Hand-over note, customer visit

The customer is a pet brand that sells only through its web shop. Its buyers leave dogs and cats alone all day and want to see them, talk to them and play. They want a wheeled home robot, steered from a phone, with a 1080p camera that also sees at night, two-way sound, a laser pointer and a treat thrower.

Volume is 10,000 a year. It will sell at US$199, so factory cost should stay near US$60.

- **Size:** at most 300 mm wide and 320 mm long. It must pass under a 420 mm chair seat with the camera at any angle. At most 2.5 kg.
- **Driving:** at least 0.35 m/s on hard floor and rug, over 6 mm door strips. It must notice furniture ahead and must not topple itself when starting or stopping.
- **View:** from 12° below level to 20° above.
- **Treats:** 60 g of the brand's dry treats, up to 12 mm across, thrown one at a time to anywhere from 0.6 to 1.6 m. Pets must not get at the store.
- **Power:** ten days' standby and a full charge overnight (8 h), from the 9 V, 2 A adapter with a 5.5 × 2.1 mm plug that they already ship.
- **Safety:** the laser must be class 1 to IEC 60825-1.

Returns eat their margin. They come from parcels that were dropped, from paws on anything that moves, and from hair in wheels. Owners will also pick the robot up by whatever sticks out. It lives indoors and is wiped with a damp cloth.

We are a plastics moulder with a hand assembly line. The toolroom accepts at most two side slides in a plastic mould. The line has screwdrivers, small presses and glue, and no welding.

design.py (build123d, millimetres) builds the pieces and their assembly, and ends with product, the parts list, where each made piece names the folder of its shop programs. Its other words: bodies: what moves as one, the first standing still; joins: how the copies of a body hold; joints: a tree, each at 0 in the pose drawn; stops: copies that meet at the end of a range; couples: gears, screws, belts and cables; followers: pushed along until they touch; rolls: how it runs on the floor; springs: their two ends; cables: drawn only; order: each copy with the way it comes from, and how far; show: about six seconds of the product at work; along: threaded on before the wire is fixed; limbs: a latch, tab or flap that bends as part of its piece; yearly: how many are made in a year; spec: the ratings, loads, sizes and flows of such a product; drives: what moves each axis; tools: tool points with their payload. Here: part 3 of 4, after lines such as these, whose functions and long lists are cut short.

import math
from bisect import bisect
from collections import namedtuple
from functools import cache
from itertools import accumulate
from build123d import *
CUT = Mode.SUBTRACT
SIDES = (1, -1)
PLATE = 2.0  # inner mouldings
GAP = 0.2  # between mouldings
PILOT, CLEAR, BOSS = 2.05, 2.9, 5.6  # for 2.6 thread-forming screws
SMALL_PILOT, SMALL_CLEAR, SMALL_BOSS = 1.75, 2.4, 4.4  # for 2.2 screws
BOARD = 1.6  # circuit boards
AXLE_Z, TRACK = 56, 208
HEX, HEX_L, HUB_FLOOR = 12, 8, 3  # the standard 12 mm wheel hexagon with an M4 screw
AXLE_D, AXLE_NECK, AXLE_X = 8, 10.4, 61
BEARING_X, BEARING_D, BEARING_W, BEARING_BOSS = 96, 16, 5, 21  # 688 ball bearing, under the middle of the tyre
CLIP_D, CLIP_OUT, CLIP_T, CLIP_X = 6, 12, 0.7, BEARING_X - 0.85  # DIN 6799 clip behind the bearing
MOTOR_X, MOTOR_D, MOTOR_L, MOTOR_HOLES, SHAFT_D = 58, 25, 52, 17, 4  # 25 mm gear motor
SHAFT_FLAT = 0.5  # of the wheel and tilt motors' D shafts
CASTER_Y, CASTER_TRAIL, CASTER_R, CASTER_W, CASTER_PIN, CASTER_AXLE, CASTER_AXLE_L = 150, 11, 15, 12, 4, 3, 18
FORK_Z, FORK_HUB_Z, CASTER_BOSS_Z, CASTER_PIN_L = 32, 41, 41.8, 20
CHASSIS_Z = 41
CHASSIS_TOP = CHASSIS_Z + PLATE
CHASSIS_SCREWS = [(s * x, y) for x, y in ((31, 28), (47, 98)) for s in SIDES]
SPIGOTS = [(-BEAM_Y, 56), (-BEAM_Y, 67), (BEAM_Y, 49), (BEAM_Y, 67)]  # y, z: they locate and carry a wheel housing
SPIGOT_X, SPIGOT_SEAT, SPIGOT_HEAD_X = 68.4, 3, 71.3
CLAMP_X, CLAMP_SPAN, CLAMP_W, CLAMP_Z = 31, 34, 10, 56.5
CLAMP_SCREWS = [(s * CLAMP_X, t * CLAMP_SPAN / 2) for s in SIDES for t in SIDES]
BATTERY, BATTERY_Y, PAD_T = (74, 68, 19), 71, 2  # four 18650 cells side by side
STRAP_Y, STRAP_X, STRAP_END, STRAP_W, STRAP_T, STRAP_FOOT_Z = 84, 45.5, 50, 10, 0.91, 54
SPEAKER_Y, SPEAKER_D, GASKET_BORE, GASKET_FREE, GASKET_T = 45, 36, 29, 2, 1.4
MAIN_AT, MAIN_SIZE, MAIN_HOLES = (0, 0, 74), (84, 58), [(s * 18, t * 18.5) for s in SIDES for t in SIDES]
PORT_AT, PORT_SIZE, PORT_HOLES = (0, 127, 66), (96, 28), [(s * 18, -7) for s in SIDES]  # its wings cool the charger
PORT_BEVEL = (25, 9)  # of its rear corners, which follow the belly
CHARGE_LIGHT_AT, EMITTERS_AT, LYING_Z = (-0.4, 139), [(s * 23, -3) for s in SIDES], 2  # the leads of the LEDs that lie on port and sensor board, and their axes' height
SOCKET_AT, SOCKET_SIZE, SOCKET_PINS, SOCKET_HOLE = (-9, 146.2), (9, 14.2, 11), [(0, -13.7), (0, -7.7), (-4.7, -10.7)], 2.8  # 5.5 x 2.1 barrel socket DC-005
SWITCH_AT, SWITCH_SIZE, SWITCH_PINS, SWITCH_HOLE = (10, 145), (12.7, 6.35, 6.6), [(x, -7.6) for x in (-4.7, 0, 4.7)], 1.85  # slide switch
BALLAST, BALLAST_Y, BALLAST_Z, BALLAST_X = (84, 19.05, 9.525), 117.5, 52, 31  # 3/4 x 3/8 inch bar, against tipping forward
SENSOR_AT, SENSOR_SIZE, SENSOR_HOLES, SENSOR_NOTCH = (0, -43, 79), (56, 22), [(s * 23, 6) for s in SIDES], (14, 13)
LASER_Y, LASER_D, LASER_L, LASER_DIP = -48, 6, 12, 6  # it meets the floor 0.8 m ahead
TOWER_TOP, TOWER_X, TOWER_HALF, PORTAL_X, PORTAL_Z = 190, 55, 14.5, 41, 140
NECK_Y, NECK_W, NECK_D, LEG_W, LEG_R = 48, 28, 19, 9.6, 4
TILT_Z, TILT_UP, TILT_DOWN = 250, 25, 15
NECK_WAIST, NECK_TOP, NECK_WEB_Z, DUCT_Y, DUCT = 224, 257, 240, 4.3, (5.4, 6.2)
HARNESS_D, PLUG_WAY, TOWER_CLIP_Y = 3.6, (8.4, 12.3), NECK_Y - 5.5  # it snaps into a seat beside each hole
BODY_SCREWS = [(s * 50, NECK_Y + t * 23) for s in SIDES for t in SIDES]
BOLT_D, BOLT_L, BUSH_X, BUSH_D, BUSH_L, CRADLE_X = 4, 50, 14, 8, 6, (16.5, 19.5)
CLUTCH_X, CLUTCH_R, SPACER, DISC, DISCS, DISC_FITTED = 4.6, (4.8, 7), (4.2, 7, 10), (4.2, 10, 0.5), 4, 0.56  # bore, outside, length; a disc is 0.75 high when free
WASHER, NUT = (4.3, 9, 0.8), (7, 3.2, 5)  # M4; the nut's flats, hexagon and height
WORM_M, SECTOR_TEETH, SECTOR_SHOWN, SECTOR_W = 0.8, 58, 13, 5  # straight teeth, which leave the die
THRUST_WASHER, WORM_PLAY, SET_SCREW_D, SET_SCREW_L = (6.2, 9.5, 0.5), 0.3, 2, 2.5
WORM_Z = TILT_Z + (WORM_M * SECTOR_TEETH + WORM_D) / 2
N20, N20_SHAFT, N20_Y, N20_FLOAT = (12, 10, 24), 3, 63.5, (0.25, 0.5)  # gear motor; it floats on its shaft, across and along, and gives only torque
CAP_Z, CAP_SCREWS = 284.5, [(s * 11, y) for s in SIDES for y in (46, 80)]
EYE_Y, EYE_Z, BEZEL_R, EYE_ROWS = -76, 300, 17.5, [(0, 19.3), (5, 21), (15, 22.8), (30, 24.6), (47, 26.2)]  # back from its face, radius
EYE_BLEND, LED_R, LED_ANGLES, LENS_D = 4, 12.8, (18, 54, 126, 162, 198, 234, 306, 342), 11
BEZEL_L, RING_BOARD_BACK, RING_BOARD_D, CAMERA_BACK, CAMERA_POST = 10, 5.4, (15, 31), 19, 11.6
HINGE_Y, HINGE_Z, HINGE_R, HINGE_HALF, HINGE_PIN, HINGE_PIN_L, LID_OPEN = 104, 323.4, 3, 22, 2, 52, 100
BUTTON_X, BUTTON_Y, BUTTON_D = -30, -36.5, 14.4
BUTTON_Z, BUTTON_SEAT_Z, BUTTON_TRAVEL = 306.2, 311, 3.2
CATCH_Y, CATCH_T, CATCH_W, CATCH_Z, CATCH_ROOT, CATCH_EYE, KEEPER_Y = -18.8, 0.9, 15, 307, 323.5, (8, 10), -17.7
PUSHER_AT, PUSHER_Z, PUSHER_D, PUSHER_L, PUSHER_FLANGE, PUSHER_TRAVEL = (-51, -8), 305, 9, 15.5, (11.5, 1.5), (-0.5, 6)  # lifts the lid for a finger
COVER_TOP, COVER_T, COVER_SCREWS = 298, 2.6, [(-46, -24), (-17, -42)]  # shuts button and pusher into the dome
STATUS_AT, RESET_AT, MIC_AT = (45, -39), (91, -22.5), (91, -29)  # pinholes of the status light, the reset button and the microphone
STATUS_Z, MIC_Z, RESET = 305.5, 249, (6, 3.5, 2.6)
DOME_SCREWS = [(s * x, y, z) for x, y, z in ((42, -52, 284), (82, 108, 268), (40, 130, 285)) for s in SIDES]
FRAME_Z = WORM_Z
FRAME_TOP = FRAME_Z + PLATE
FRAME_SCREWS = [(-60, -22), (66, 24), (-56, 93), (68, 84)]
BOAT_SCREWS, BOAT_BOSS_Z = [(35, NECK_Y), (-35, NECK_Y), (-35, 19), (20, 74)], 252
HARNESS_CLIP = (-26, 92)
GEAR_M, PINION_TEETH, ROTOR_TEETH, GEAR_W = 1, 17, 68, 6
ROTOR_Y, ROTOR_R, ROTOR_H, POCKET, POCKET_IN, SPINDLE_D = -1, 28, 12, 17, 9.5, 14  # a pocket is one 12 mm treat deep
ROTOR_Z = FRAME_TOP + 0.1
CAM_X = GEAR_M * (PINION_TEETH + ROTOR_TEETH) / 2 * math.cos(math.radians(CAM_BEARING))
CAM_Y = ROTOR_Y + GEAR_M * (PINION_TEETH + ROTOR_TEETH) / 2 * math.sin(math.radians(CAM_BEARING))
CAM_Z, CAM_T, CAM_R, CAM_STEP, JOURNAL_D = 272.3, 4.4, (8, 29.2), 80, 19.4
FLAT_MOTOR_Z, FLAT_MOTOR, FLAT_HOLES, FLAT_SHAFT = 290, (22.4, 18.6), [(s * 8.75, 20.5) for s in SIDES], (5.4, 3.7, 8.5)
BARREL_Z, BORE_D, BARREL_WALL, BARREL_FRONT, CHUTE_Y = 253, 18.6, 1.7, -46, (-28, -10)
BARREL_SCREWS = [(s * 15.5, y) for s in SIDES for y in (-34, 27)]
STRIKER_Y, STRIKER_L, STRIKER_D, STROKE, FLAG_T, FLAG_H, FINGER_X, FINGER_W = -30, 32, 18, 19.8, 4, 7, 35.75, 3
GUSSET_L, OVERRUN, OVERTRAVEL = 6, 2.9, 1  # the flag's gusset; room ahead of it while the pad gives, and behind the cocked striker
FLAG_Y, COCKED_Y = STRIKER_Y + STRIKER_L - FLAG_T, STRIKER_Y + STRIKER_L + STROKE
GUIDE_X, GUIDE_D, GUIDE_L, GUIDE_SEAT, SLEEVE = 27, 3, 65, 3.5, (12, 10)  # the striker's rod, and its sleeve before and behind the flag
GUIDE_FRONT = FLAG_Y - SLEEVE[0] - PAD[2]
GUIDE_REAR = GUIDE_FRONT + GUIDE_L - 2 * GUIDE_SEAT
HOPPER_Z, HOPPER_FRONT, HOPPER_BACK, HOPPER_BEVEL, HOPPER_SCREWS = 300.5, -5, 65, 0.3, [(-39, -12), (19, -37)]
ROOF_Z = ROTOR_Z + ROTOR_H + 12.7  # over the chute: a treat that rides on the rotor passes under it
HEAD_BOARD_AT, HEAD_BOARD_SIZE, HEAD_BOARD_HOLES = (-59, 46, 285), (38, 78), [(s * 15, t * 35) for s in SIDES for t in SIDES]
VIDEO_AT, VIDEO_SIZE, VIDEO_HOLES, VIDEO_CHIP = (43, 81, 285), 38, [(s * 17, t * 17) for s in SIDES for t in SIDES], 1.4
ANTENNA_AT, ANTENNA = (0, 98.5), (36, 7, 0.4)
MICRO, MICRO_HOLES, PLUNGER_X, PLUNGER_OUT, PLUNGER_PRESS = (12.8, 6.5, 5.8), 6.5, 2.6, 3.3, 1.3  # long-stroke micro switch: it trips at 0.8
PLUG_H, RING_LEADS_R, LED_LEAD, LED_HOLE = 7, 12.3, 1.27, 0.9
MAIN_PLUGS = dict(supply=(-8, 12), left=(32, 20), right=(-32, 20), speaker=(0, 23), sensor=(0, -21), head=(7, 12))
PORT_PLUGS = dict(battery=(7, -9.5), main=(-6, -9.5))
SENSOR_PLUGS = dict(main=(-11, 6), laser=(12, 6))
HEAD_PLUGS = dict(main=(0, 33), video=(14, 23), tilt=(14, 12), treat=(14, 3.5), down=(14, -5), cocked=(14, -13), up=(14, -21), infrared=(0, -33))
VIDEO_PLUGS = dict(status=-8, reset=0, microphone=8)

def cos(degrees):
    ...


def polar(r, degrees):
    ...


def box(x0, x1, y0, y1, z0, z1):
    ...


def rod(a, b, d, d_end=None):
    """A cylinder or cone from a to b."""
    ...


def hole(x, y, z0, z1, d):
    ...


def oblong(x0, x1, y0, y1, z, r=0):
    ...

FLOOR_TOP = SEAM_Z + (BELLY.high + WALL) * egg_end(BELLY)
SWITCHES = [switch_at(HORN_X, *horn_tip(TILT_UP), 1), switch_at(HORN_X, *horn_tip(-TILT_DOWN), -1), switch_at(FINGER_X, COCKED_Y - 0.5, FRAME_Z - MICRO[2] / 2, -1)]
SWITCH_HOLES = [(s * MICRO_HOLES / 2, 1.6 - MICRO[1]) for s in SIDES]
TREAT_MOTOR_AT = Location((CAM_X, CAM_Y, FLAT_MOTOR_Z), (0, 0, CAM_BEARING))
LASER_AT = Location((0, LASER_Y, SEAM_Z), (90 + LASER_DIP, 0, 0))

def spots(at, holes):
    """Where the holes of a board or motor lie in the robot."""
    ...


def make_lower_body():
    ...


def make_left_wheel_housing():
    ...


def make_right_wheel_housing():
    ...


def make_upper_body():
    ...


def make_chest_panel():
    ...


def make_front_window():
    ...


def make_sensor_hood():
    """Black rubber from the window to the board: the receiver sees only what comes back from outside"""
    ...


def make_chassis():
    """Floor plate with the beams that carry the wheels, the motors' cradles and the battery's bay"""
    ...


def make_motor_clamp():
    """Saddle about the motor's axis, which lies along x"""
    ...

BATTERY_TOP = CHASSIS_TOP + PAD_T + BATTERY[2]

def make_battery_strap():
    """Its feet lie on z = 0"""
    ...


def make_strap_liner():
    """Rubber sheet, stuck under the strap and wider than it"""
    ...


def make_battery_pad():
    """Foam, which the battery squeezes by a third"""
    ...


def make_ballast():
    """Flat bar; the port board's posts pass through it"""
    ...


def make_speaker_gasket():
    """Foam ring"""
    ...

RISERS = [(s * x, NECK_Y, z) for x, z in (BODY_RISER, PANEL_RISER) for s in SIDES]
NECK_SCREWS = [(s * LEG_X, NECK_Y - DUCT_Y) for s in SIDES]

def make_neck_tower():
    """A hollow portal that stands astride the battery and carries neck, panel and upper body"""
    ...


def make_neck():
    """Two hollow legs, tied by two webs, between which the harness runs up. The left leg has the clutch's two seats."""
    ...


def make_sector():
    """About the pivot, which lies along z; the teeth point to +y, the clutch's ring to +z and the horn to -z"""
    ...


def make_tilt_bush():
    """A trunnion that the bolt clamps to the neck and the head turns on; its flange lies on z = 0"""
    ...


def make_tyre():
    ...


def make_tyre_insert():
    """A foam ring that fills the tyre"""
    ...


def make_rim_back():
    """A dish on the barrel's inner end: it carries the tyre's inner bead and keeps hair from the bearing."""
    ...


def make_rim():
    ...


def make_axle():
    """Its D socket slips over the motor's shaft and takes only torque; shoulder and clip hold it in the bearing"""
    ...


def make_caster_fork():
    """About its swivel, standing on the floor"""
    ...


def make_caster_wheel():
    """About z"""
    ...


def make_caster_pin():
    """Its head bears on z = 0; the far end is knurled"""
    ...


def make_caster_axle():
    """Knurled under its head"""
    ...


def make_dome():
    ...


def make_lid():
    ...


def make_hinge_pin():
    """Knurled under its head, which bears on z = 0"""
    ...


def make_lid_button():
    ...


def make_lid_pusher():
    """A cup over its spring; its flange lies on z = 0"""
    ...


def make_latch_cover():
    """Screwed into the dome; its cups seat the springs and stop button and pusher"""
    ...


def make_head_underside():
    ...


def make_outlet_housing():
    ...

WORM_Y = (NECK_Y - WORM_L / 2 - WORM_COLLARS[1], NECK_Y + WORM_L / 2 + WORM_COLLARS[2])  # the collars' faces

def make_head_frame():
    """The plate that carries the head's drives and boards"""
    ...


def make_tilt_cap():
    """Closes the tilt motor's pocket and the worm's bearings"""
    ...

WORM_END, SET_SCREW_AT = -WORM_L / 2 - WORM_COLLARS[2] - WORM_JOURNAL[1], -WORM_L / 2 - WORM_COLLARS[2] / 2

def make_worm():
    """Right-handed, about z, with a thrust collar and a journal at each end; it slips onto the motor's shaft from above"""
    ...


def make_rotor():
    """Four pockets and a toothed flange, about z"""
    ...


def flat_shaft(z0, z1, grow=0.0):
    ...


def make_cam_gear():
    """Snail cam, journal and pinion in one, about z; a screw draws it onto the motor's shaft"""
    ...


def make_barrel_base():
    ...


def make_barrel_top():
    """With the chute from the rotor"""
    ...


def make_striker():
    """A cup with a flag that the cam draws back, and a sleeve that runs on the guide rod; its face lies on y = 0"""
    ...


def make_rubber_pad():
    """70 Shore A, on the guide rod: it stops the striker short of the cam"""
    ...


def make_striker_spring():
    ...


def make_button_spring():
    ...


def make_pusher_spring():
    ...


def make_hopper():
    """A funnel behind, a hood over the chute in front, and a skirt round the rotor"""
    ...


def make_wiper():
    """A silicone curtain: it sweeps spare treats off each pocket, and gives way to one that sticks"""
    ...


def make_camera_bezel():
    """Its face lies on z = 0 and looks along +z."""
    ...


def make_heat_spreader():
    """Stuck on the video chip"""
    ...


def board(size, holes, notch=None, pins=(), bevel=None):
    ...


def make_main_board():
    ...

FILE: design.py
SOCKET_PADS, SWITCH_PADS = ([(at[0] + x - PORT_AT[0], at[1] + y - PORT_AT[1], d) for x, y in pins] for at, pins, d in ((SOCKET_AT, SOCKET_PINS, SOCKET_HOLE), (SWITCH_AT, SWITCH_PINS, SWITCH_HOLE)))
LIGHT_PADS = [(CHARGE_LIGHT_AT[0] - PORT_AT[0] + s * LED_LEAD, CHARGE_LIGHT_AT[1] - PORT_AT[1], LED_HOLE) for s in SIDES]  # cathode, anode
EMITTER_PADS = [[(x - s * LED_LEAD, y, LED_HOLE) for s in SIDES] for x, y in EMITTERS_AT]


def make_port_board():
    return board(PORT_SIZE, PORT_HOLES, pins=SOCKET_PADS + SWITCH_PADS + LIGHT_PADS, bevel=PORT_BEVEL)


def make_sensor_board():
    return board(SENSOR_SIZE, SENSOR_HOLES, SENSOR_NOTCH, sum(EMITTER_PADS, []))


def make_head_board():
    return board(HEAD_BOARD_SIZE, HEAD_BOARD_HOLES)


LED_PLACES = [Location(polar(LED_R, a), a + 90) for a in LED_ANGLES]


def make_infrared_board():
    with BuildPart() as part:
        with BuildSketch():
            Circle(RING_BOARD_D[1] / 2)
            Circle(RING_BOARD_D[0] / 2, mode=CUT)
            with Locations(*[(0, s * CAMERA_POST) for s in SIDES]):
                Circle(SMALL_BOSS / 2 + 0.3, mode=CUT)
            with Locations(*LED_PLACES), Locations((LED_LEAD, 0), (-LED_LEAD, 0)):
                Circle(LED_HOLE / 2, mode=CUT)
        extrude(amount=BOARD)
    return part.part


# ---------------------------------------------------------------- Bought parts

def turned(*corners):
    """A round part from its half section (radius, z)."""
    with BuildPart() as part:
        with BuildSketch(Plane.XZ):
            Polygon(*corners, align=None)
        revolve(axis=Axis.Z)
    return part.part


def fused(*solids, less=()):
    with BuildPart() as part:
        add(list(solids))
        if less:
            add(list(less), mode=CUT)
    return part.part


def pan_screw(d, length, head, high, point):
    body = turned((0, -length), (d * (0.1 if point > 1 else 0.39), -length), (d / 2, point - length), (d / 2, 0), (head / 2, 0), (head / 2, high * 0.55), (head / 3, high), (0, high))
    return fused(body, less=[box(-a, a, -b, b, high * 0.4, high + 1) for a, b in ((head / 4, head / 16), (head / 16, head / 4))])


def tapping(d, length):
    return pan_screw(d, length, round(1.9 * d, 1), 0.83 * d, 0.8 * d)


def dowel(d, length):
    return turned((0, 0), (0.4 * d, 0), (d / 2, d / 10), (d / 2, length - d / 10), (0.4 * d, length), (0, length))


def ring(bore, outside, high):
    return turned((bore / 2, 0), (outside / 2, 0), (outside / 2, high), (bore / 2, high))


def hexagon(flats, z0, z1):
    return Solid.extrude(Face(Wire.make_polygon([(*polar(flats / 2 / cos(30), 60 * k), z0) for k in range(6)])), (0, 0, z1 - z0))


def d_shaft(d, length, flat_from):
    return fused(hole(0, 0, -4, length, d), less=[box(-d, SHAFT_FLAT - d / 2, -d, d, flat_from, length + 1)])


def make_wheel_motor():
    """25 mm gear motor; its face lies on z = 0."""
    case = turned((0, -MOTOR_L), (12, -MOTOR_L), (MOTOR_D / 2, 0.5 - MOTOR_L), (MOTOR_D / 2, -22), (12, -21.5), (MOTOR_D / 2, -21), (MOTOR_D / 2, 0), (3.5, 0), (3.5, 2.5), (0, 2.5))
    tags = [box(-1, 1, s * 9 - 0.2, s * 9 + 0.2, -MOTOR_L - 3, -MOTOR_L) for s in SIDES]
    return fused(case, *tags, less=[hole(0, 0, -4.05, 3, SHAFT_D + 0.06), *(hole(0, s * MOTOR_HOLES / 2, 1, -6, 3) for s in SIDES)])


def make_tilt_motor():
    """N20 gear motor; its face lies on z = 0."""
    wide, high, long = N20
    can = hole(0, 0, -long, -9, wide) & box(-wide, wide, -high / 2, high / 2, -long, 0)
    tags = [box(s * 3.5 - 0.15, s * 3.5 + 0.15, -0.7, 0.7, -long - 1.5, -long) for s in SIDES]
    return fused(box(-wide / 2, wide / 2, -high / 2, high / 2, -9, 0), can, hole(0, 0, 0, 0.7, 4), *tags, less=[hole(0, 0, -4.05, 1, N20_SHAFT + 0.06)])


def make_treat_motor():
    """Flat plastic gearbox with a 130 motor; its shaft points down from z = 0."""
    wide, high = FLAT_MOTOR
    can = rod((0, 25, high / 2), (0, 51, high / 2), 20) & box(-11, 11, 20, 60, 1.5, high - 1.5)
    tags = [box(s * 6 - 0.2, s * 6 + 0.2, 51, 53.5, high / 2 - 1, high / 2 + 1) for s in SIDES]
    case = Solid.extrude(Face(oblong(-wide / 2, wide / 2, -wide / 2, 26, 0, 4)), (0, 0, high))
    return fused(case, can, hole(0, 0, -1, 0, 7.2), *tags, less=[hole(0, 0, -2, 4.05, FLAT_SHAFT[0] + 0.1), *(hole(x, y, -1, high + 1, CLEAR) for x, y in FLAT_HOLES)])


def make_treat_motor_shaft():
    return fused(flat_shaft(-FLAT_SHAFT[2], 4), less=[hole(0, 0, -FLAT_SHAFT[2], -2, SMALL_PILOT)])


def make_micro_switch():
    """Its plunger stands out of y = 0."""
    long, deep, thick = MICRO
    pins = [box(x - 0.2, x + 0.2, -deep - 3, -deep, -0.45, 0.45) for x in (-5.08, 0, 5.08)]
    return fused(box(-long / 2, long / 2, -deep, 0, -thick / 2, thick / 2), *pins, less=[*(hole(x, y, thick, -thick, 2) for x, y in SWITCH_HOLES), box(PLUNGER_X - 0.7, PLUNGER_X + 0.7, -PLUNGER_OUT - 0.5, 1, -1.5, 1.5)])


def make_switch_plunger():
    return fused(box(PLUNGER_X - 0.65, PLUNGER_X + 0.65, -0.5, PLUNGER_OUT, -1.45, 1.45))


def make_reset_button():
    long, wide, high = RESET
    return fused(box(-long / 2, long / 2, -wide / 2, wide / 2, 0, high), hole(0, 0, -0.8, 0, 1.8), *(box(s * 2.6, s * 2.9, -0.35, 0.35, high, high + 3) for s in SIDES))


def make_battery():
    long, wide, high = BATTERY
    with BuildPart() as part:
        with BuildSketch(Plane.XZ):
            with Locations((0, high / 2)):
                RectangleRounded(long, high, high / 2 - 0.5)
        extrude(amount=wide / 2, both=True)
    return part.part


def make_speaker():
    high = CHASSIS_Z - FLOOR_TOP - GASKET_T
    return turned((0, 1.5), (14.5, 0.8), (14.5, 0), (SPEAKER_D / 2, 0), (SPEAKER_D / 2, 2.5), (11, 6), (11, high), (0, high))


def make_charge_socket():
    wide, long, high = SOCKET_SIZE
    blades = [box(x - a, x + a, y - b, y + b, -3.5, 2) for (x, y), (a, b) in zip(SOCKET_PINS, ((1.25, 0.2), (1.25, 0.2), (0.25, 1.25)))]
    return fused(box(-wide / 2, wide / 2, -long, 0, 0, high), *blades, less=[rod((0, 1, 6.5), (0, -10, 6.5), 6.3).cut(rod((0, -1.5, 6.5), (0, -11, 6.5), 2))])


def make_main_switch():
    wide, long, high = SWITCH_SIZE
    legs = [solid for x, y in SWITCH_PINS for solid in (box(x - 0.38, x + 0.38, y - 0.63, y + 0.63, -3.2, high / 2), box(x - 0.38, x + 0.38, y - 0.63, -long, high / 2 - 0.63, high / 2 + 0.63))]
    return fused(box(-wide / 2, wide / 2, -long, 0, 0, high), box(-2.8, 0.4, 0, 5.1, high / 2 - 1.6, high / 2 + 1.6), *legs)


def make_camera_module():
    """Sensor board with its keyed socket, holder and M12 lens, in the bezel's coordinates."""
    shoulder = -RING_BOARD_BACK - BOARD - 1.6
    body = turned((0, -CAMERA_BACK - BOARD), (15.5, -CAMERA_BACK - BOARD), (15.5, -CAMERA_BACK), (9, -CAMERA_BACK), (9, shoulder), (7, shoulder), (7, -3.2), (3, -3.2), (2.5, -4), (0, -4))
    return fused(body, box(2, 12, -5, -1, -CAMERA_BACK - BOARD, -CAMERA_BACK - BOARD - 3.5), less=[hole(0, s * CAMERA_POST, -CAMERA_BACK + 0.1, -25, SMALL_CLEAR) for s in SIDES])

def make_video_module():
    """Its board, chips and sockets"""
    half = VIDEO_SIZE / 2
    return fused(box(-half, half, -half, half, 0, BOARD), box(-6, 6, -8, 4, BOARD, BOARD + VIDEO_CHIP), box(-9, 9, -7, 7, -2, 0), box(-9, 9, 14, 18, BOARD, BOARD + 3.5), box(-9, 9, -18, -14, BOARD, BOARD + 2),
                 *(box(14.5, 18.5, y - 3, y + 3, BOARD, BOARD + 3.5) for y in VIDEO_PLUGS.values()),
                 less=[hole(x, y, -1, 3, SMALL_CLEAR) for x, y in VIDEO_HOLES])


def make_led(leads=4):
    with BuildPart() as part:
        add([hole(0, 0, 0, 1, 3.8), hole(0, 0, 1, 3.66, 3), *(box(s * LED_LEAD - 0.25, s * LED_LEAD + 0.25, -0.25, 0.25, 0, -leads) for s in SIDES)])
        with Locations((0, 0, 3.66)):
            Sphere(1.5)
    return part.part


def make_lying_led():
    """It looks along +y; its leads are bent down through a board whose top is z = 0."""
    return fused(Location((0, LED_LEAD, LYING_Z), (-90, 0, 0)) * make_led(LED_LEAD), *(box(s * LED_LEAD - 0.25, s * LED_LEAD + 0.25, -0.25, 0.25, LYING_Z + 0.25, -BOARD - 1.2) for s in SIDES))


def make_set_screw():
    r = SET_SCREW_D / 2
    body = turned((0, -SET_SCREW_L), (r - 0.25, -SET_SCREW_L), (r, 0.24 - SET_SCREW_L), (r, 0), (0, 0))
    return fused(body, less=[hexagon(0.9, -1, 0)])


def make_pivot_bolt():
    body = turned((0, -BOLT_L), (BOLT_D / 2 - 0.45, -BOLT_L), (BOLT_D / 2, 0.48 - BOLT_L), (BOLT_D / 2, 0), (3.5, 0), (3.5, 3.6), (3.15, 4), (0, 4))
    return fused(body, less=[hexagon(3, 1.8, 4)])


def make_pivot_nut():
    flats, hexagon_h, high = NUT
    body = turned((BOLT_D / 2, 0), (flats / 2, 0), (4.1, 0.45), (4.1, hexagon_h - 0.45), (flats / 2, hexagon_h), (3.3, hexagon_h), (3.3, high - 0.5), (2.8, high), (BOLT_D / 2, high))
    return fused(body.solid() & hexagon(flats, 0, high))


def make_disc_spring():
    """As fitted; its outer edge lies on z = 0."""
    bore, outside, thick = DISC
    return turned((bore / 2, DISC_FITTED - thick), (outside / 2, 0), (outside / 2, thick), (bore / 2, DISC_FITTED))


def make_clip():
    return fused(ring(CLIP_D, CLIP_OUT, CLIP_T), less=[Solid.extrude(Face(Wire.make_polygon([(0, 2.6), (0, -2.6), (2, -2.6), (6, -2.9), (6, 2.9), (2, 2.6)])), (0, 0, CLIP_T))])


def make_laser():
    return turned((0, -LASER_L / 2), (LASER_D / 2, -LASER_L / 2), (LASER_D / 2, LASER_L / 2), (1.5, LASER_L / 2), (1.5, LASER_L / 2 - 1), (0, LASER_L / 2 - 1))


def make_microphone():
    return fused(hole(0, 0, 0, 2.7, 6))


def make_lens_glass():
    return fused(hole(0, 0, 0, 1, LENS_D + 2))


def make_antenna():
    long, wide, thick = ANTENNA
    return fused(box(-long / 2, long / 2, -wide / 2, wide / 2, 0, thick))


def make_o_ring():
    with BuildPart() as part:
        Torus(8, 1)
    return part.part


# ---------------------------------------------------------------- Assembly

UP, DOWN, LEFT, RIGHT, BACK, FORE = (0, 0, 1), (0, 0, -1), (1, 0, 0), (-1, 0, 0), (0, 1, 0), (0, -1, 0)


def facing(at, way):
    """The place at which a piece's z points this way."""
    return Plane(at, z_dir=way).location


def heads(places, z, way=UP):
    """Places of screws whose heads bear at z, or PLATE short of their own z."""
    return [facing((p[0], p[1], p[2] + way[2] * PLATE if z is None else z), way) for p in places]


def copies(name, count):
    return [f"{name}-{k + 1}" for k in range(count)]


def on_axle(x):
    return [Rot(0, 0, 90 - 90 * s) * Location((x, 0, AXLE_Z), (0, 90, 0)) for s in SIDES]


CAMERA_AT = Location((0, EYE_Y, EYE_Z), (90, 0, 0))
HOUSING_SCREWS = [facing((s * SPIGOT_HEAD_X, y, z), (s, 0, 0)) for s in SIDES for y, z in SPIGOTS]
STACK_X = BUSH_X + BUSH_L + WASHER[2]  # from here out lie the nut on the left, the disc springs and the bolt's head on the right
WORM_AT = Plane((0, NECK_Y, WORM_Z), DOWN, FORE).location
PORT_TOP = PORT_AT[2] + BOARD

if __name__ == "__main__":
    tyre, insert, rim, rim_back = make_tyre(), make_tyre_insert(), make_rim(), make_rim_back()
    axle, clamp, bush = make_axle(), make_motor_clamp(), make_tilt_bush()
    wheel_motor, micro_switch, plunger, led, lying_led = make_wheel_motor(), make_micro_switch(), make_switch_plunger(), make_led(), make_lying_led()
    screw_8, screw_10, screw_12, screw_16, screw_25, small_screw = *(tapping(2.6, length) for length in (8, 10, 12, 16, 25)), tapping(2.2, 6.5)
    motor_screw, wheel_screw, washer = pan_screw(3, 6, 5.6, 2.4, 0.36), pan_screw(4, 10, 8, 3.1, 0.48), ring(*WASHER)
    clip, disc, thrust_washer = make_clip(), make_disc_spring(), ring(*THRUST_WASHER)
    wheel_shaft, outer_ring, inner_ring = d_shaft(SHAFT_D, 10, 2.5), ring(10.6, BEARING_D, BEARING_W), ring(AXLE_D, 10.6, BEARING_W)
    assembly = Compound(children=[
        Location() * make_lower_body(),  # Lower body-1
        Location() * make_upper_body(),  # Upper body-1
        Location() * make_chest_panel(),  # Chest panel-1
        Location() * make_front_window(),  # Front window-1
        Location() * make_chassis(),  # Chassis-1
        *[at * screw_8 for at in heads(CHASSIS_SCREWS, CHASSIS_TOP)],  # Chassis screw
        Location() * make_left_wheel_housing(),  # Left wheel housing-1
        Location() * make_right_wheel_housing(),  # Right wheel housing-1
        *[at * screw_10 for at in HOUSING_SCREWS],  # Wheel housing screw
        *[at * wheel_motor for at in on_axle(MOTOR_X)],  # Wheel motor
        *[at * wheel_shaft for at in on_axle(MOTOR_X)],  # Wheel motor shaft
        *[at * Location((0, s * MOTOR_HOLES / 2)) * motor_screw for at in on_axle(MOTOR_X + PLATE) for s in SIDES],  # Motor screw
        *[Location((s * CLAMP_X, 0, AXLE_Z)) * clamp for s in SIDES],  # Motor clamp
        *[at * screw_10 for at in heads(CLAMP_SCREWS, CLAMP_Z + PLATE)],  # Clamp screw
        *[at * outer_ring for at in on_axle(BEARING_X)],  # Bearing outer ring
        *[at * inner_ring for at in on_axle(BEARING_X)],  # Bearing inner ring
        *[at * axle for at in on_axle(TRACK / 2)],  # Axle
        *[at * clip for at in on_axle(CLIP_X)],  # Axle clip
        *[at * rim for at in on_axle(TRACK / 2)],  # Rim
        *[at * tyre for at in on_axle(TRACK / 2)],  # Tyre
        *[at * insert for at in on_axle(TRACK / 2)],  # Tyre insert
        *[at * rim_back for at in on_axle(TRACK / 2)],  # Rim back
        *[at * washer for at in on_axle(TRACK / 2 + HEX_L + HUB_FLOOR)],  # Wheel washer
        *[at * wheel_screw for at in on_axle(TRACK / 2 + HEX_L + HUB_FLOOR + 0.8)],  # Wheel screw
        Location((0, CASTER_Y, 0)) * make_caster_fork(),  # Caster fork-1
        Location((0, CASTER_Y, FORK_HUB_Z)) * washer,  # Caster washer-1
        Location((0, CASTER_Y, FORK_Z - GAP)) * make_caster_pin(),  # Caster pin-1
        facing((0, CASTER_Y + CASTER_TRAIL, CASTER_R), LEFT) * make_caster_wheel(),  # Caster wheel-1
        facing((-CASTER_AXLE_L / 2, CASTER_Y + CASTER_TRAIL, CASTER_R), LEFT) * make_caster_axle(),  # Caster axle-1
        Location((0, SPEAKER_Y, FLOOR_TOP)) * make_speaker_gasket(),  # Speaker gasket-1
        Location((0, SPEAKER_Y, FLOOR_TOP + GASKET_T)) * make_speaker(),  # Speaker-1
        Location((0, BATTERY_Y, CHASSIS_TOP)) * make_battery_pad(),  # Battery pad-1
        Location((0, BATTERY_Y, CHASSIS_TOP + PAD_T)) * make_battery(),  # Battery-1
        Location((0, STRAP_Y, STRAP_FOOT_Z)) * make_battery_strap(),  # Battery strap-1
        Location((0, STRAP_Y, BATTERY_TOP)) * make_strap_liner(),  # Strap liner-1
        *[at * screw_8 for at in heads([(s * STRAP_X, STRAP_Y) for s in SIDES], STRAP_FOOT_Z + STRAP_T)],  # Strap screw
        Location((0, BALLAST_Y, BALLAST_Z)) * make_ballast(),  # Ballast-1
        *[at * screw_16 for at in heads([(s * BALLAST_X, BALLAST_Y) for s in SIDES], BALLAST_Z + BALLAST[2])],  # Ballast screw
        Location(MAIN_AT) * make_main_board(),  # Main board-1
        *[at * screw_8 for at in heads(spots(MAIN_AT, MAIN_HOLES), MAIN_AT[2] + BOARD)],  # Main board screw
        Location(PORT_AT) * make_port_board(),  # Port board-1
        Location((*SOCKET_AT, PORT_TOP)) * make_charge_socket(),  # Charge socket-1
        Location((*SWITCH_AT, PORT_TOP)) * make_main_switch(),  # Main switch-1
        Location((*CHARGE_LIGHT_AT, PORT_TOP)) * lying_led,  # Charge LED-1
        *[at * screw_8 for at in heads(spots(PORT_AT, PORT_HOLES), PORT_TOP)],  # Port board screw
        Location(SENSOR_AT) * make_sensor_board(),  # Sensor board-1
        *[Location(SENSOR_AT) * Location((x, y, BOARD), (0, 0, 180)) * lying_led for x, y in EMITTERS_AT],  # Obstacle emitter
        *[at * screw_8 for at in heads(spots(SENSOR_AT, SENSOR_HOLES), SENSOR_AT[2] + BOARD)],  # Sensor board screw
        Location() * make_sensor_hood(),  # Sensor hood-1
        LASER_AT * make_laser(),  # Laser-1
        Location() * make_neck_tower(),  # Neck tower-1
        *[at * screw_12 for at in heads(BODY_SCREWS, CHASSIS_Z - PLATE, DOWN)],  # Body screw
        *[at * screw_10 for at in heads(RISERS, None, DOWN)],  # Tower screw
        Location() * make_neck(),  # Neck-1
        *[at * screw_12 for at in heads(NECK_SCREWS, TOWER_TOP - PLATE, DOWN)],  # Neck screw
        Plane((0, NECK_Y, TILT_Z), BACK, LEFT).location * make_sector(),  # Sector-1
        facing((-BUSH_X, NECK_Y, TILT_Z), LEFT) * ring(*SPACER),  # Clutch spacer-1
        *[facing((s * BUSH_X, NECK_Y, TILT_Z), (s, 0, 0)) * bush for s in SIDES],  # Tilt bush
        *[facing((s * (BUSH_X + BUSH_L), NECK_Y, TILT_Z), (s, 0, 0)) * washer for s in SIDES],  # Pivot washer
        *[facing((-STACK_X - DISC_FITTED * (k + 1 - k % 2), NECK_Y, TILT_Z), (LEFT, RIGHT)[k % 2]) * disc for k in range(DISCS)],  # Disc spring
        facing((-STACK_X - DISCS * DISC_FITTED, NECK_Y, TILT_Z), RIGHT) * make_pivot_bolt(),  # Pivot bolt-1
        facing((STACK_X, NECK_Y, TILT_Z), LEFT) * make_pivot_nut(),  # Pivot nut-1
        Location() * make_outlet_housing(),  # Outlet housing-1
        Location() * make_head_underside(),  # Head underside-1
        Location((*MIC_AT, MIC_Z)) * make_microphone(),  # Microphone-1
        Location((*RESET_AT, MIC_Z)) * make_reset_button(),  # Reset button-1
        Location() * make_barrel_base(),  # Barrel base-1
        Location() * make_barrel_top(),  # Barrel top-1
        *[at * screw_10 for at in heads(BARREL_SCREWS, BARREL_Z + PLATE)],  # Barrel screw
        Location((0, STRIKER_Y, BARREL_Z)) * make_striker(),  # Striker-1
        facing((GUIDE_X, GUIDE_FRONT - GUIDE_SEAT, BARREL_Z), BACK) * dowel(GUIDE_D, GUIDE_L),  # Guide rod-1
        facing((GUIDE_X, FLAG_Y + FLAG_T, BARREL_Z), BACK) * make_striker_spring(),  # Striker spring-1
        facing((GUIDE_X, GUIDE_FRONT, BARREL_Z), BACK) * make_rubber_pad(),  # Rubber pad-1
        Location() * make_head_frame(),  # Head frame-1
        *[at * screw_10 for at in heads(FRAME_SCREWS, FRAME_TOP)],  # Frame screw
        *[at * screw_10 for at in heads(BOAT_SCREWS, BOAT_BOSS_Z + PLATE)],  # Housing screw
        *[at * micro_switch for at in SWITCHES],  # Limit switch
        *[at * plunger for at in SWITCHES],  # Limit switch plunger
        Location((0, N20_Y, WORM_Z), (90, 0, 0)) * make_tilt_motor(),  # Tilt motor-1
        WORM_AT * Location((0, 0, NECK_Y - N20_Y)) * d_shaft(N20_SHAFT, 10, 1.5),  # Tilt motor shaft-1
        WORM_AT * make_worm(),  # Worm-1
        WORM_AT * facing((SHAFT_FLAT - N20_SHAFT / 2 - SET_SCREW_L, 0, SET_SCREW_AT), RIGHT) * make_set_screw(),  # Set screw-1
        *[facing((0, y, WORM_Z), way) * thrust_washer for y, way in zip(WORM_Y, (FORE, BACK))],  # Thrust washer
        Location() * make_tilt_cap(),  # Tilt cap-1
        *[at * screw_8 for at in heads(CAP_SCREWS, CAP_Z + PLATE)],  # Cap screw
        Location((0, ROTOR_Y, ROTOR_Z)) * make_rotor(),  # Rotor-1
        Location((CAM_X, CAM_Y, CAM_Z)) * make_cam_gear(),  # Cam gear-1
        TREAT_MOTOR_AT * make_treat_motor(),  # Treat motor-1
        Location((CAM_X, CAM_Y, FLAT_MOTOR_Z)) * make_treat_motor_shaft(),  # Treat motor shaft-1
        facing((CAM_X, CAM_Y, FLAT_MOTOR_Z - FLAT_SHAFT[2] - PLATE), DOWN) * small_screw,  # Cam screw-1
        *[at * screw_25 for at in heads(spots(TREAT_MOTOR_AT, FLAT_HOLES), FLAT_MOTOR_Z + FLAT_MOTOR[1])],  # Treat motor screw
        Location() * make_hopper(),  # Hopper-1
        Location((0, HOPPER_FRONT, ROOF_Z), (90, 0, 0)) * make_wiper(),  # Wiper-1
        *[at * screw_10 for at in heads(HOPPER_SCREWS, HOPPER_Z + PLATE)],  # Hopper screw
        Location(HEAD_BOARD_AT) * make_head_board(),  # Head board-1
        *[at * screw_8 for at in heads(spots(HEAD_BOARD_AT, HEAD_BOARD_HOLES), HEAD_BOARD_AT[2] + BOARD)],  # Head board screw
        Location(VIDEO_AT) * make_video_module(),  # Video module-1
        *[at * small_screw for at in heads(spots(VIDEO_AT, VIDEO_HOLES), VIDEO_AT[2] + BOARD)],  # Video screw
        Location(VIDEO_AT) * Location((0, -2, BOARD + VIDEO_CHIP)) * make_heat_spreader(),  # Heat spreader-1
        Location((*ANTENNA_AT, FRAME_TOP)) * make_antenna(),  # Antenna-1
        Location((BUTTON_X, BUTTON_Y, COVER_TOP)) * make_button_spring(),  # Button spring-1
        Location() * make_lid_button(),  # Lid button-1
        Location((*PUSHER_AT, COVER_TOP)) * make_pusher_spring(),  # Pusher spring-1
        Location((*PUSHER_AT, PUSHER_Z)) * make_lid_pusher(),  # Lid pusher-1
        Location() * make_latch_cover(),  # Latch cover-1
        *[at * screw_10 for at in heads(COVER_SCREWS, COVER_TOP - COVER_T, DOWN)],  # Cover screw
        Location((*STATUS_AT, STATUS_Z - 1)) * led,  # Status LED-1
        Location() * make_dome(),  # Dome-1
        *[at * screw_10 for at in heads(DOME_SCREWS, None, DOWN)],  # Dome screw
        Location() * make_lid(),  # Lid-1
        facing((-HINGE_PIN_L / 2, HINGE_Y, HINGE_Z), LEFT) * make_hinge_pin(),  # Hinge pin-1
        CAMERA_AT * make_camera_bezel(),  # Camera bezel-1
        CAMERA_AT * Location((0, 0, -PLATE - 1)) * make_lens_glass(),  # Lens glass-1
        CAMERA_AT * Location((0, 0, -RING_BOARD_BACK - BOARD)) * make_infrared_board(),  # Infrared board-1
        *[CAMERA_AT * Location((0, 0, -RING_BOARD_BACK)) * at * led for at in LED_PLACES],  # Infrared LED
        CAMERA_AT * Location((0, 0, -RING_BOARD_BACK - BOARD - 0.8)) * make_o_ring(),  # Light seal-1
        CAMERA_AT * make_camera_module(),  # Camera module-1
        *[CAMERA_AT * facing((0, s * CAMERA_POST, -CAMERA_BACK - BOARD), DOWN) * small_screw for s in SIDES],  # Camera screw
    ])


def made(name, material, finish, **more):
    return {name: {"folder": name.lower().replace(" ", "_"), "material": material, "finish": finish, **more}}


def bought(what, *names, **more):
    return {name: {"bought": what, **more} for name in names}


def put(names, way=UP, travel=80):
    return {"put": [names] if isinstance(names, str) else names, "from": way, "travel": travel}


def each_side(travel, *names):
    return [put([f"{name}-{k}" for name in names], way, travel) for k, way in ((1, LEFT), (2, RIGHT))]


def group(name, way, travel, first, *steps):
    return [{"group": name, "steps": [{"put": [first] if isinstance(first, str) else first}, *steps]}, put("@" + name, way, travel)]


def hinge(name, on, at, axis, **more):
    return {"name": name, "type": "hinge", "on": on, "moves": name, "at": at, "axis": axis, **more}


def slide(name, at, axis, travel, start=0):
    return {"name": name, "type": "slide", "on": "head", "moves": name, "at": at, "axis": axis, "range": [start, travel]}


def cable(d, finish, body, *points):
    """Points are a place and a direction; a body's name among them holds for those that follow."""
    through = []
    for p in points:
        if isinstance(p, str):
            body = p
        else:
            through.append([body, [round(v, 2) for v in p[0]], p[1]])
    return {"d": d, "finish": finish, "through": through}


def leads(d, body, across, *points, ends=None):
    """A red and a black lead side by side, each of which may go on to a terminal of its own."""
    return [cable(d, finish, body, *((Vector(at) + Vector(across) * s, way) for at, way in points), *end) for s, finish, end in zip(SIDES, ("red plastic", "black plastic"), ends or ((), ()))]


def switch_leads(name, at, way, *points):
    return leads(0.9, "head", BACK, plug(HEAD_BOARD_AT, HEAD_PLUGS[name], UP), *points, ends=[[(on(at, x, -MICRO[1] - 3, 0), way)] for x in (OPEN, COMMON)])


def video_plug(name):
    return (VIDEO_AT[0] + 16.5, VIDEO_AT[1] + VIDEO_PLUGS[name], VIDEO_AT[2] + BOARD + 3.5), DOWN


def plug(at, spot, way):
    """The mouth of a board's upright socket."""
    return (at[0] + spot[0], at[1] + spot[1], at[2] + BOARD + PLUG_H), way


def on(at, *spot):
    return tuple((at * Location(spot)).position)


WHITE, BLACK, GREY = "white plastic", "black plastic", "dark grey plastic"
WHEEL_MOTOR = "gear motor 25GA-370, 6 V 75:1, 80 rpm, 1.6 A stall"
TILT_MOTOR = "gear motor N20, 6 V 100:1, 310 rpm, 1.6 A stall"
TREAT_MOTOR = "flat gear motor 130, 6 V 220:1, 35 rpm, 0.7 A stall"
MICRO_SWITCH = "long-stroke micro switch, 0.8 pretravel, 2.5 overtravel, 30 V 0.1 A"
COMMON, OPEN = 5.08, 0  # where its common and its normally open terminal lie
PLUNGERS = ["up switch", "down switch", "cocked switch"]
WHEEL_PARTS = ["Wheel motor shaft", "Axle", "Axle clip", "Bearing inner ring", "Rim", "Rim back", "Tyre", "Tyre insert", "Wheel washer", "Wheel screw"]
HEAD_PARTS = {"Outlet housing": 1, "Head underside": 1, "Microphone": 1, "Reset button": 1, "Barrel base": 1, "Barrel top": 1, "Barrel screw": 4, "Guide rod": 1, "Striker spring": 1, "Rubber pad": 1,
              "Head frame": 1, "Frame screw": 4, "Housing screw": 4, "Limit switch": 3, "Tilt motor": 1, "Tilt cap": 1, "Cap screw": 4, "Treat motor": 1, "Treat motor screw": 2,
              "Hopper": 1, "Wiper": 1, "Hopper screw": 2, "Head board": 1, "Head board screw": 4, "Video module": 1, "Video screw": 4, "Heat spreader": 1, "Antenna": 1,
              "Button spring": 1, "Pusher spring": 1, "Latch cover": 1, "Cover screw": 2, "Status LED": 1, "Dome": 1, "Dome screw": 6, "Hinge pin": 1, "Camera bezel": 1, "Lens glass": 1, "Infrared board": 1, "Infrared LED": 8, "Light seal": 1,
              "Camera module": 1, "Camera screw": 2}
PORT_PARTS = ["Charge socket-1", "Main switch-1", "Charge LED-1"]
PIN_Z = SWITCHES[0].position.Z
SENSOR_RUN = [plug(MAIN_AT, MAIN_PLUGS["sensor"], UP), ((-5.5, -29, 101), (-0.7, -1, 0)), plug(SENSOR_AT, SENSOR_PLUGS["main"], DOWN)]

product = {
    "name": "Wheeled pet camera and treat robot",
    "yearly": 10000,
    "pieces": {
        **made("Lower body", "ABS", WHITE), **made("Upper body", "ABS", WHITE), **made("Chest panel", "ABS", BLACK), **made("Front window", "PC", "#3a2410 plastic"),
        **made("Left wheel housing", "ABS", BLACK), **made("Right wheel housing", "ABS", BLACK),
        **made("Chassis", "ABS", GREY), **made("Motor clamp", "ABS", GREY), **made("Neck tower", "ABS", GREY), **made("Neck", "PA6-GF30", BLACK),
        **made("Battery strap", "galvanised steel DX51D", "zinc steel"), **made("Strap liner", "rubber EPDM", "black rubber"), **made("Sensor hood", "rubber", "black rubber"),
        **made("Battery pad", "foam", "black foam"), **made("Speaker gasket", "foam", "black foam"),
        **made("Axle", "cold-heading steel C10C", "zinc steel"), **made("Rim", "ABS", "#b9b9b9 paint"), **made("Rim back", "ABS", "#141c26 plastic"), **made("Tyre", "rubber", "#141c26 rubber"),
        **made("Tyre insert", "foam", "dark grey foam"), **made("Hinge pin", "bolt steel 23MnB4", "zinc steel"),
        **made("Caster fork", "PA6", BLACK), **made("Caster wheel", "acetal (POM)", BLACK), **made("Caster pin", "bolt steel 23MnB4", "zinc steel"),
        **made("Caster axle", "cold-heading steel C10C", "zinc steel"), **made("Ballast", "mild steel S235", "zinc steel"),
        **made("Sector", "zinc", "zinc"), **made("Tilt bush", "acetal (POM)", BLACK), **made("Worm", "brass C360", "brass"), **made("Tilt cap", "ABS", GREY),
        **made("Dome", "ABS", WHITE), **made("Lid", "ABS", WHITE), **made("Lid button", "ABS", WHITE), **made("Head underside", "ABS", BLACK), **made("Outlet housing", "ABS", BLACK),
        **made("Head frame", "ABS", GREY), **made("Hopper", "PP", WHITE), **made("Wiper", "silicone", "light grey rubber"), **made("Rotor", "acetal (POM)", WHITE),
        **made("Cam gear", "PA6", WHITE), **made("Striker", "acetal (POM)", BLACK), **made("Barrel base", "PP", BLACK), **made("Barrel top", "PP", BLACK),
        **made("Latch cover", "ABS", GREY), **made("Lid pusher", "acetal (POM)", WHITE), **made("Pusher spring", "stainless steel 304", "stainless steel"),
        **made("Rubber pad", "rubber", "black rubber"), **made("Striker spring", "stainless steel 304", "stainless steel"), **made("Button spring", "stainless steel 304", "stainless steel"),
        **made("Camera bezel", "PC", "#16201c plastic"), **made("Heat spreader", "aluminium 5052-H32", "aluminium"),
        **made("Main board", "FR4", "green"), **made("Port board", "FR4", "green"), **made("Sensor board", "FR4", "black"), **made("Head board", "FR4", "green"), **made("Infrared board", "FR4", "black"),
        **bought(WHEEL_MOTOR, "Wheel motor", finish="steel", grams=88, threads=[{"male": False, "d": 3, "pitch": 0.5, "from": [0, s * MOTOR_HOLES / 2, 0], "to": [0, s * MOTOR_HOLES / 2, -6]} for s in SIDES]),
        **bought(WHEEL_MOTOR, "Wheel motor shaft", finish="steel", grams=1.3),
        **bought(TILT_MOTOR, "Tilt motor", finish="steel", grams=9), **bought(TILT_MOTOR, "Tilt motor shaft", finish="steel", grams=1),
        **bought(TREAT_MOTOR, "Treat motor", finish="yellow plastic", grams=29), **bought(TREAT_MOTOR, "Treat motor shaft", finish=WHITE, material="acetal (POM)", grams=0.3),
        **bought(MICRO_SWITCH, "Limit switch", finish=BLACK, grams=0.5), **bought(MICRO_SWITCH, "Limit switch plunger", finish="red plastic", grams=0.05),
        **bought("lithium-ion battery pack 2S2P 18650, 7.4 V 5200 mAh, with protection circuit and thermistor", "Battery", finish="blue plastic", grams=195),
        **bought("loudspeaker 36 mm, 8 ohm 2 W", "Speaker", finish=BLACK, grams=16),
        **bought("DC socket DC-005, 5.5 x 2.1, 9 V 2 A", "Charge socket", finish=BLACK, grams=1.5), **bought("slide switch, right angle, 4.7 pitch, 28 V 6 A", "Main switch", finish=BLACK, grams=1.2),
        **bought("laser module 650 nm, class 1, 3.3 V 20 mA", "Laser", finish="brass", grams=1.6), **bought("electret microphone 6 x 2.7", "Microphone", finish="aluminium", grams=0.3),
        **bought("Wi-Fi video module 38 x 38, 5 V 1.2 W", "Video module", finish="green plastic", grams=9), **bought("adhesive antenna 2.4 GHz", "Antenna", finish=BLACK, grams=0.4),
        **bought("camera module 1080p with M12 lens, 3.3 V 0.2 W", "Camera module", finish="#10182c plastic", grams=9), **bought("cover glass 13 x 1", "Lens glass", finish="clear", material="glass", grams=0.3),
        **bought("infrared LED 3 mm, 850 nm, 17 mA 0.024 W", "Infrared LED", finish="#d8dcd8 plastic", grams=0.1), **bought("ORING 14x2", "Light seal"), **bought("BEARING 688", "Bearing outer ring", "Bearing inner ring"),
        **bought("TAPPING 2.6x8", "Chassis screw", "Strap screw", "Main board screw", "Port board screw", "Sensor board screw", "Head board screw", "Cap screw"),
        **bought("TAPPING 2.6x10", "Wheel housing screw", "Clamp screw", "Tower screw", "Barrel screw", "Frame screw", "Housing screw", "Hopper screw", "Cover screw", "Dome screw"),
        **bought("TAPPING 2.6x12", "Body screw", "Neck screw"), **bought("TAPPING 2.6x16", "Ballast screw"), **bought("TAPPING 2.6x25", "Treat motor screw"),
        **bought("TAPPING 2.2x6.5", "Video screw", "Camera screw", "Cam screw"),
        **bought("ISO7045 M3x6", "Motor screw"), **bought("ISO7045 M4x10", "Wheel screw"), **bought(f"ISO4026 M{SET_SCREW_D}x{SET_SCREW_L}", "Set screw"),
        **bought("ISO7089 M4", "Wheel washer", "Pivot washer"), **bought("NYLON M4", "Caster washer"), **bought(f"DIN6799 {CLIP_D}", "Axle clip"),
        **bought(f"ISO2338 {GUIDE_D}x{GUIDE_L}", "Guide rod"), **bought(f"ISO4762 M{BOLT_D}x{BOLT_L}", "Pivot bolt"), **bought(f"ISO10511 M{BOLT_D}", "Pivot nut"),
        **bought("disc spring DIN 2093, 10 x 4.2 x 0.5", "Disc spring", finish="blackened steel", material="spring steel", grams=0.25),
        **bought("steel spacer 7 x 4.2 x 10", "Clutch spacer", finish="zinc steel", grams=1.9),
        **bought("thrust washer 6.2 x 9.5 x 0.5, nylon with graphite", "Thrust washer", finish=BLACK, material="PA6", grams=0.02),
        **bought("tactile switch 6 x 3.5, 12 V 50 mA", "Reset button", finish=BLACK, grams=0.2), **bought("LED 3", "Status LED", finish="#4a78e0 plastic"),
        **bought("red LED 3 mm, leads bent at a right angle, 5 mA 0.01 W", "Charge LED", finish="red plastic", grams=0.1),
        **bought("infrared LED 3 mm, 940 nm, leads bent at a right angle, 20 mA 0.026 W", "Obstacle emitter", finish="#d8dcd8 plastic", grams=0.1),
    },
    "bodies": {
        "base": ["Lower body-1"],
        "left wheel": [f"{name}-1" for name in WHEEL_PARTS],
        "right wheel": [f"{name}-2" for name in WHEEL_PARTS],
        "caster": ["Caster fork-1", "Caster axle-1"],
        "caster wheel": ["Caster wheel-1"],
        "head": [copy for name, count in HEAD_PARTS.items() for copy in copies(name, count)],
        "worm": ["Worm-1", "Tilt motor shaft-1", "Set screw-1", *copies("Thrust washer", 2)],
        "cam": ["Cam gear-1", "Treat motor shaft-1", "Cam screw-1"],
        "rotor": ["Rotor-1"],
        "striker": ["Striker-1"],
        "lid": ["Lid-1"],
        "button": ["Lid button-1"],
        "pusher": ["Lid pusher-1"],
        **{name: [copy] for name, copy in zip(PLUNGERS, copies("Limit switch plunger", 3))},
    },
    "joins": [
        ["Bearing outer ring-1", "Left wheel housing-1", "glue"], ["Bearing outer ring-2", "Right wheel housing-1", "glue"],
        *([f"{a}-{k}", f"{b}-{k}", "glue"] for k in (1, 2) for a, b in (("Tyre", "Rim"), ("Rim back", "Rim"), ("Tyre", "Rim back"))),
        ["Front window-1", "Upper body-1", "glue"], ["Laser-1", "Lower body-1", "glue"], ["Battery pad-1", "Chassis-1", "glue"],
        ["Strap liner-1", "Battery strap-1", "glue"], ["Sensor hood-1", "Front window-1", "glue"], ["Reset button-1", "Head underside-1", "glue"], ["Status LED-1", "Dome-1", "glue"],
        ["Caster pin-1", "Lower body-1", "press"], ["Caster axle-1", "Caster fork-1", "press"], ["Hinge pin-1", "Dome-1", "press"],
        *([copy, "Port board-1", "solder"] for copy in PORT_PARTS), *([copy, "Sensor board-1", "solder"] for copy in copies("Obstacle emitter", 2)),
        *([copy, "Infrared board-1", "solder"] for copy in copies("Infrared LED", 8)),
        *([copy, "Head frame-1", "glue"] for copy in copies("Limit switch", 3)),
        ["Rubber pad-1", "Guide rod-1", "press"], ["Wiper-1", "Hopper-1", "press"],
        ["Microphone-1", "Head underside-1", "glue"], ["Antenna-1", "Head frame-1", "glue"], ["Heat spreader-1", "Video module-1", "glue"],
        ["Camera bezel-1", "Dome-1", "glue"], ["Lens glass-1", "Camera bezel-1", "glue"],
    ],

    "joints": [
        hinge("left wheel", "base", (TRACK / 2, 0, AXLE_Z), LEFT),
        hinge("right wheel", "base", (-TRACK / 2, 0, AXLE_Z), LEFT),
        hinge("caster", "base", (0, CASTER_Y, FORK_HUB_Z), UP),
        hinge("caster wheel", "caster", (0, CASTER_Y + CASTER_TRAIL, CASTER_R), LEFT),
        {**hinge("head", "base", (0, NECK_Y, TILT_Z), RIGHT, range=[-TILT_DOWN, TILT_UP]), "name": "tilt"},
        hinge("worm", "head", (0, NECK_Y, WORM_Z), FORE),
        hinge("cam", "head", (CAM_X, CAM_Y, FRAME_Z), DOWN),
        hinge("rotor", "head", (0, ROTOR_Y, ROTOR_Z), DOWN),
        slide("striker", (GUIDE_X, FLAG_Y, BARREL_Z), BACK, STROKE + OVERTRAVEL),
        slide("button", (BUTTON_X, BUTTON_Y, BUTTON_SEAT_Z), DOWN, BUTTON_TRAVEL),
        slide("pusher", (*PUSHER_AT, PUSHER_Z), UP, PUSHER_TRAVEL[1], PUSHER_TRAVEL[0]),
        hinge("lid", "head", (0, HINGE_Y, HINGE_Z), RIGHT, range=[0, LID_OPEN], after={"button": BUTTON_TRAVEL}, holds_by="hand"),
        *(slide(name, on(at, PLUNGER_X, 0, 0), way, PLUNGER_OUT) for name, at, way in zip(PLUNGERS, SWITCHES, (FORE, BACK, BACK))),
    ],
    "limbs": [{"name": "catch", "of": "Lid-1", "box": [[BUTTON_X - CATCH_W / 2 - 0.2, CATCH_Y - 0.5, CATCH_Z - 4], [BUTTON_X + CATCH_W / 2 + 0.2, CATCH_Y + 2, CATCH_ROOT]],
               "at": [BUTTON_X, CATCH_Y + CATCH_T / 2, CATCH_ROOT], "axis": LEFT, "range": [0, 7]}],
    "stops": [
        {"joint": "striker", "at": 0, "between": ["Striker-1", "Rubber pad-1"]}, {"joint": "striker", "at": STROKE + OVERTRAVEL, "between": ["Striker-1", "Barrel base-1"]},
        {"joint": "button", "at": 0, "between": ["Lid button-1", "Dome-1"]}, {"joint": "button", "at": BUTTON_TRAVEL, "between": ["Lid button-1", "Latch cover-1"]},
        *({"joint": "pusher", "at": at, "between": ["Lid pusher-1", stop]} for at, stop in zip(PUSHER_TRAVEL, ("Latch cover-1", "Dome-1"))),
        {"joint": "lid", "at": 0, "between": ["Lid-1", "Dome-1"]}, {"joint": "lid", "at": LID_OPEN, "between": ["Lid-1", "Dome-1"]},
    ],
    # Food-grade PAO grease with PTFE (NSF H1) goes on the worm's thread, journals and thrust washers, on the cam's flank and journal, and on the guide rod.
    # The clutch's faces, the rotor and the barrel's bore stay dry.
    "couples": [
        {"follows": "worm", "drive": "tilt", "ratio": -SECTOR_TEETH, "between": ["Worm-1", "Sector-1"]},
        {"follows": "rotor", "drive": "cam", "ratio": -PINION_TEETH / ROTOR_TEETH, "between": ["Rotor-1", "Cam gear-1"]},
    ],
    "followers": [
        {"joint": "striker", "between": ["Striker-1", "Cam gear-1"], "toward": -1},
        {"joint": "pusher", "between": ["Lid pusher-1", "Lid-1"], "toward": 1},
        {"joint": "catch", "between": ["catch", "Lid button-1"], "toward": -1},
        *({"joint": name, "between": [copy, by], "toward": -1} for name, copy, by in zip(PLUNGERS, copies("Limit switch plunger", 3), ("Sector-1", "Sector-1", "Striker-1"))),
    ],
    "springs": [
        {"copy": "Striker spring-1", "from": ["striker", [GUIDE_X, FLAG_Y + FLAG_T, BARREL_Z]], "to": ["head", [GUIDE_X, GUIDE_REAR, BARREL_Z]]},
        {"copy": "Pusher spring-1", "from": ["head", [*PUSHER_AT, COVER_TOP]], "to": ["pusher", [*PUSHER_AT, PUSHER_Z + PUSHER_L - PLATE]]},
        {"copy": "Button spring-1", "from": ["head", [BUTTON_X, BUTTON_Y, COVER_TOP]], "to": ["button", [BUTTON_X, BUTTON_Y, BUTTON_SEAT_Z]]},
    ],
    "rolls": {"along": FORE, "wheels": [["left wheel", "Tyre-1"], ["right wheel", "Tyre-2"], ["caster wheel", "Caster wheel-1"]]},
    "drives": [
        *({"joint": joint, "by": [f"Wheel motor-{k}", f"Wheel motor shaft-{k}"], "rated": 0.15, "peak": 0.25, "speed": 420} for k, joint in ((1, "left wheel"), (2, "right wheel"))),
        # The worm passes a quarter of the power and holds the head; the clutch sets the peak. After a slip, a run to each limit switch centres the sector again.
        {"joint": "tilt", "by": ["Tilt motor-1", "Tilt motor shaft-1"], "rated": 0.3, "peak": 0.7, "speed": 25},
        {"joint": "cam", "by": ["Treat motor-1", "Treat motor shaft-1"], "rated": 0.15, "peak": 0.17, "speed": 150},  # under 40 N at a pocket
    ],
    "tools": [{"on": "Hopper-1", "at": [0, 20, 315], "payload_kg": 0.06}],
    # Battery, 7.4 V, 6 A: two leads and the thermistor's to the port board, with a 3 A resettable fuse, a MOSFET that also lets braking current back into the pack,
    #   and the main switch, which cuts all drives; two leads on to the main board, where a suppressor holds the rail under 11 V.
    # Charge socket, 9 V, 2 A: on the port board, behind a 2 A resettable fuse and a suppressor that trips it on a wrong or reversed adapter;
    #   1.1 A to the two-cell charger with its light, the rest through a diode to the main switch.
    # Main board: 3.3 V, 0.1 A for controller, laser and sensors, 5 V, 0.4 A for the amplifier. A DRV8833 drives the wheel motors, each held to 0.74 A, by two leads each;
    #   two leads to the speaker; five cores to the sensor board, which feeds the laser by two leads. The harness takes 7.4 V, 2 A, the serial lines and the sound up the neck.
    # Head board: 5 V, 0.6 A, by five cores to the video module. A DRV8833 drives the tilt motor, held to 0.74 A, and the treat motor, held to 0.36 A; the up, down and
    #   cocked switches have an input each, the infrared ring, 0.07 A, a transistor; two leads to each.
    # Video module: a bundle to the camera, a coaxial lead to the antenna, two leads each to the microphone, the reset button and the status light.
    # The drivers pulse the 6 V motors at 70% at most, and stop them after 0.5 s without orders. The controller ramps the wheels at 1.2 m/s2, half of what lifts the tail,
    #   and stops them before it reverses; it backs the treat motor off if the cocked switch is late.
    # The harness and the leads into the dome have loops, so that they are plugged in with the top or the dome lifted by 100 mm.
    "cables": [
        *leads(1.6, "base", (2.5, 0, 0), ((7, 97, 64), UP), ((7, 107, 85), BACK), plug(PORT_AT, PORT_PLUGS["battery"], DOWN)),
        cable(1, "white plastic", "base", ((7, 97, 64), UP), ((7, 107, 85), BACK), plug(PORT_AT, PORT_PLUGS["battery"], DOWN)),
        *leads(1.6, "base", (1.25, 0, 0), plug(PORT_AT, PORT_PLUGS["main"], UP), ((-6, 104, 92), FORE), ((-8, 30, 98), FORE), plug(MAIN_AT, MAIN_PLUGS["supply"], DOWN)),
        *(lead for name, s in (("left", 1), ("right", -1)) for lead in leads(
            1.3, "base", LEFT, plug(MAIN_AT, MAIN_PLUGS[name], UP), ((s * 27, 26, 92), (-s * 0.5, 1, 0)), ((s * 19, 33, 78), (-s * 0.4, 0, -1)), ((s * 7, 20, 63), (-s * 0.4, -1, -0.2)),
            ends=[[((s * 4.5, 9.2, AXLE_Z + 1), (0, -0.5, -1))], [((s * 3.5, 2, 65), FORE), ((s * 4.5, -9, AXLE_Z + 1), DOWN)]])),
        *leads(1, "base", LEFT, plug(MAIN_AT, MAIN_PLUGS["speaker"], UP), ((0, 28, 89), BACK), ((0, 33, 78), DOWN), ((0, 26, 52), DOWN), ((0, 26, 43), DOWN), ((0, 34, 36.5), BACK)),
        *(cable(1, finish, "base", *((Vector(at) + (2 * pin - 4, 0, 0), way) for at, way in SENSOR_RUN)) for pin, finish in enumerate(("red plastic", BLACK, WHITE, "yellow plastic", "blue plastic"))),
        *leads(0.9, "base", (0.8, 0.8, 0), plug(SENSOR_AT, SENSOR_PLUGS["laser"], UP), ((6, -34, 95), RIGHT), ((0, -36, 89), (0, -0.3, -1)), (on(LASER_AT, 0, 0, -LASER_L / 2), FORE)),
        cable(HARNESS_D, "black plastic", "base", plug(MAIN_AT, MAIN_PLUGS["head"], UP), ((12, 2, 128), (0.2, -0.6, 1)), ((-4, -22, 148), (-1, -0.4, 0)), ((-34, -18, 122), (-0.3, 0.4, -1)),
              ((-28, 14, 104), (0.5, 1, 0)), ((0, TOWER_CLIP_Y, 145), UP), ((0, TOWER_CLIP_Y, TOWER_TOP - 4), UP), ((0, TOWER_CLIP_Y, TOWER_TOP + 1), UP), ((0, NECK_Y, 210), UP),
              ((0, NECK_Y + 2, NECK_WEB_Z - 8), (0, 0.2, 1)), ((0, NECK_Y + 9, NECK_WEB_Z + 4.5), (0, 1, 1)),
              "head", ((-3, 74, 254), (-0.4, 1, 0.3)), ((-14, 88, 260), (-1, 0.6, 0.4)), ((*HARNESS_CLIP, FRAME_Z - 2), UP), ((*HARNESS_CLIP, FRAME_TOP + 2), UP), ((-42, 86, 306), (-1, -0.4, 0)),
              plug(HEAD_BOARD_AT, HEAD_PLUGS["main"], DOWN)),
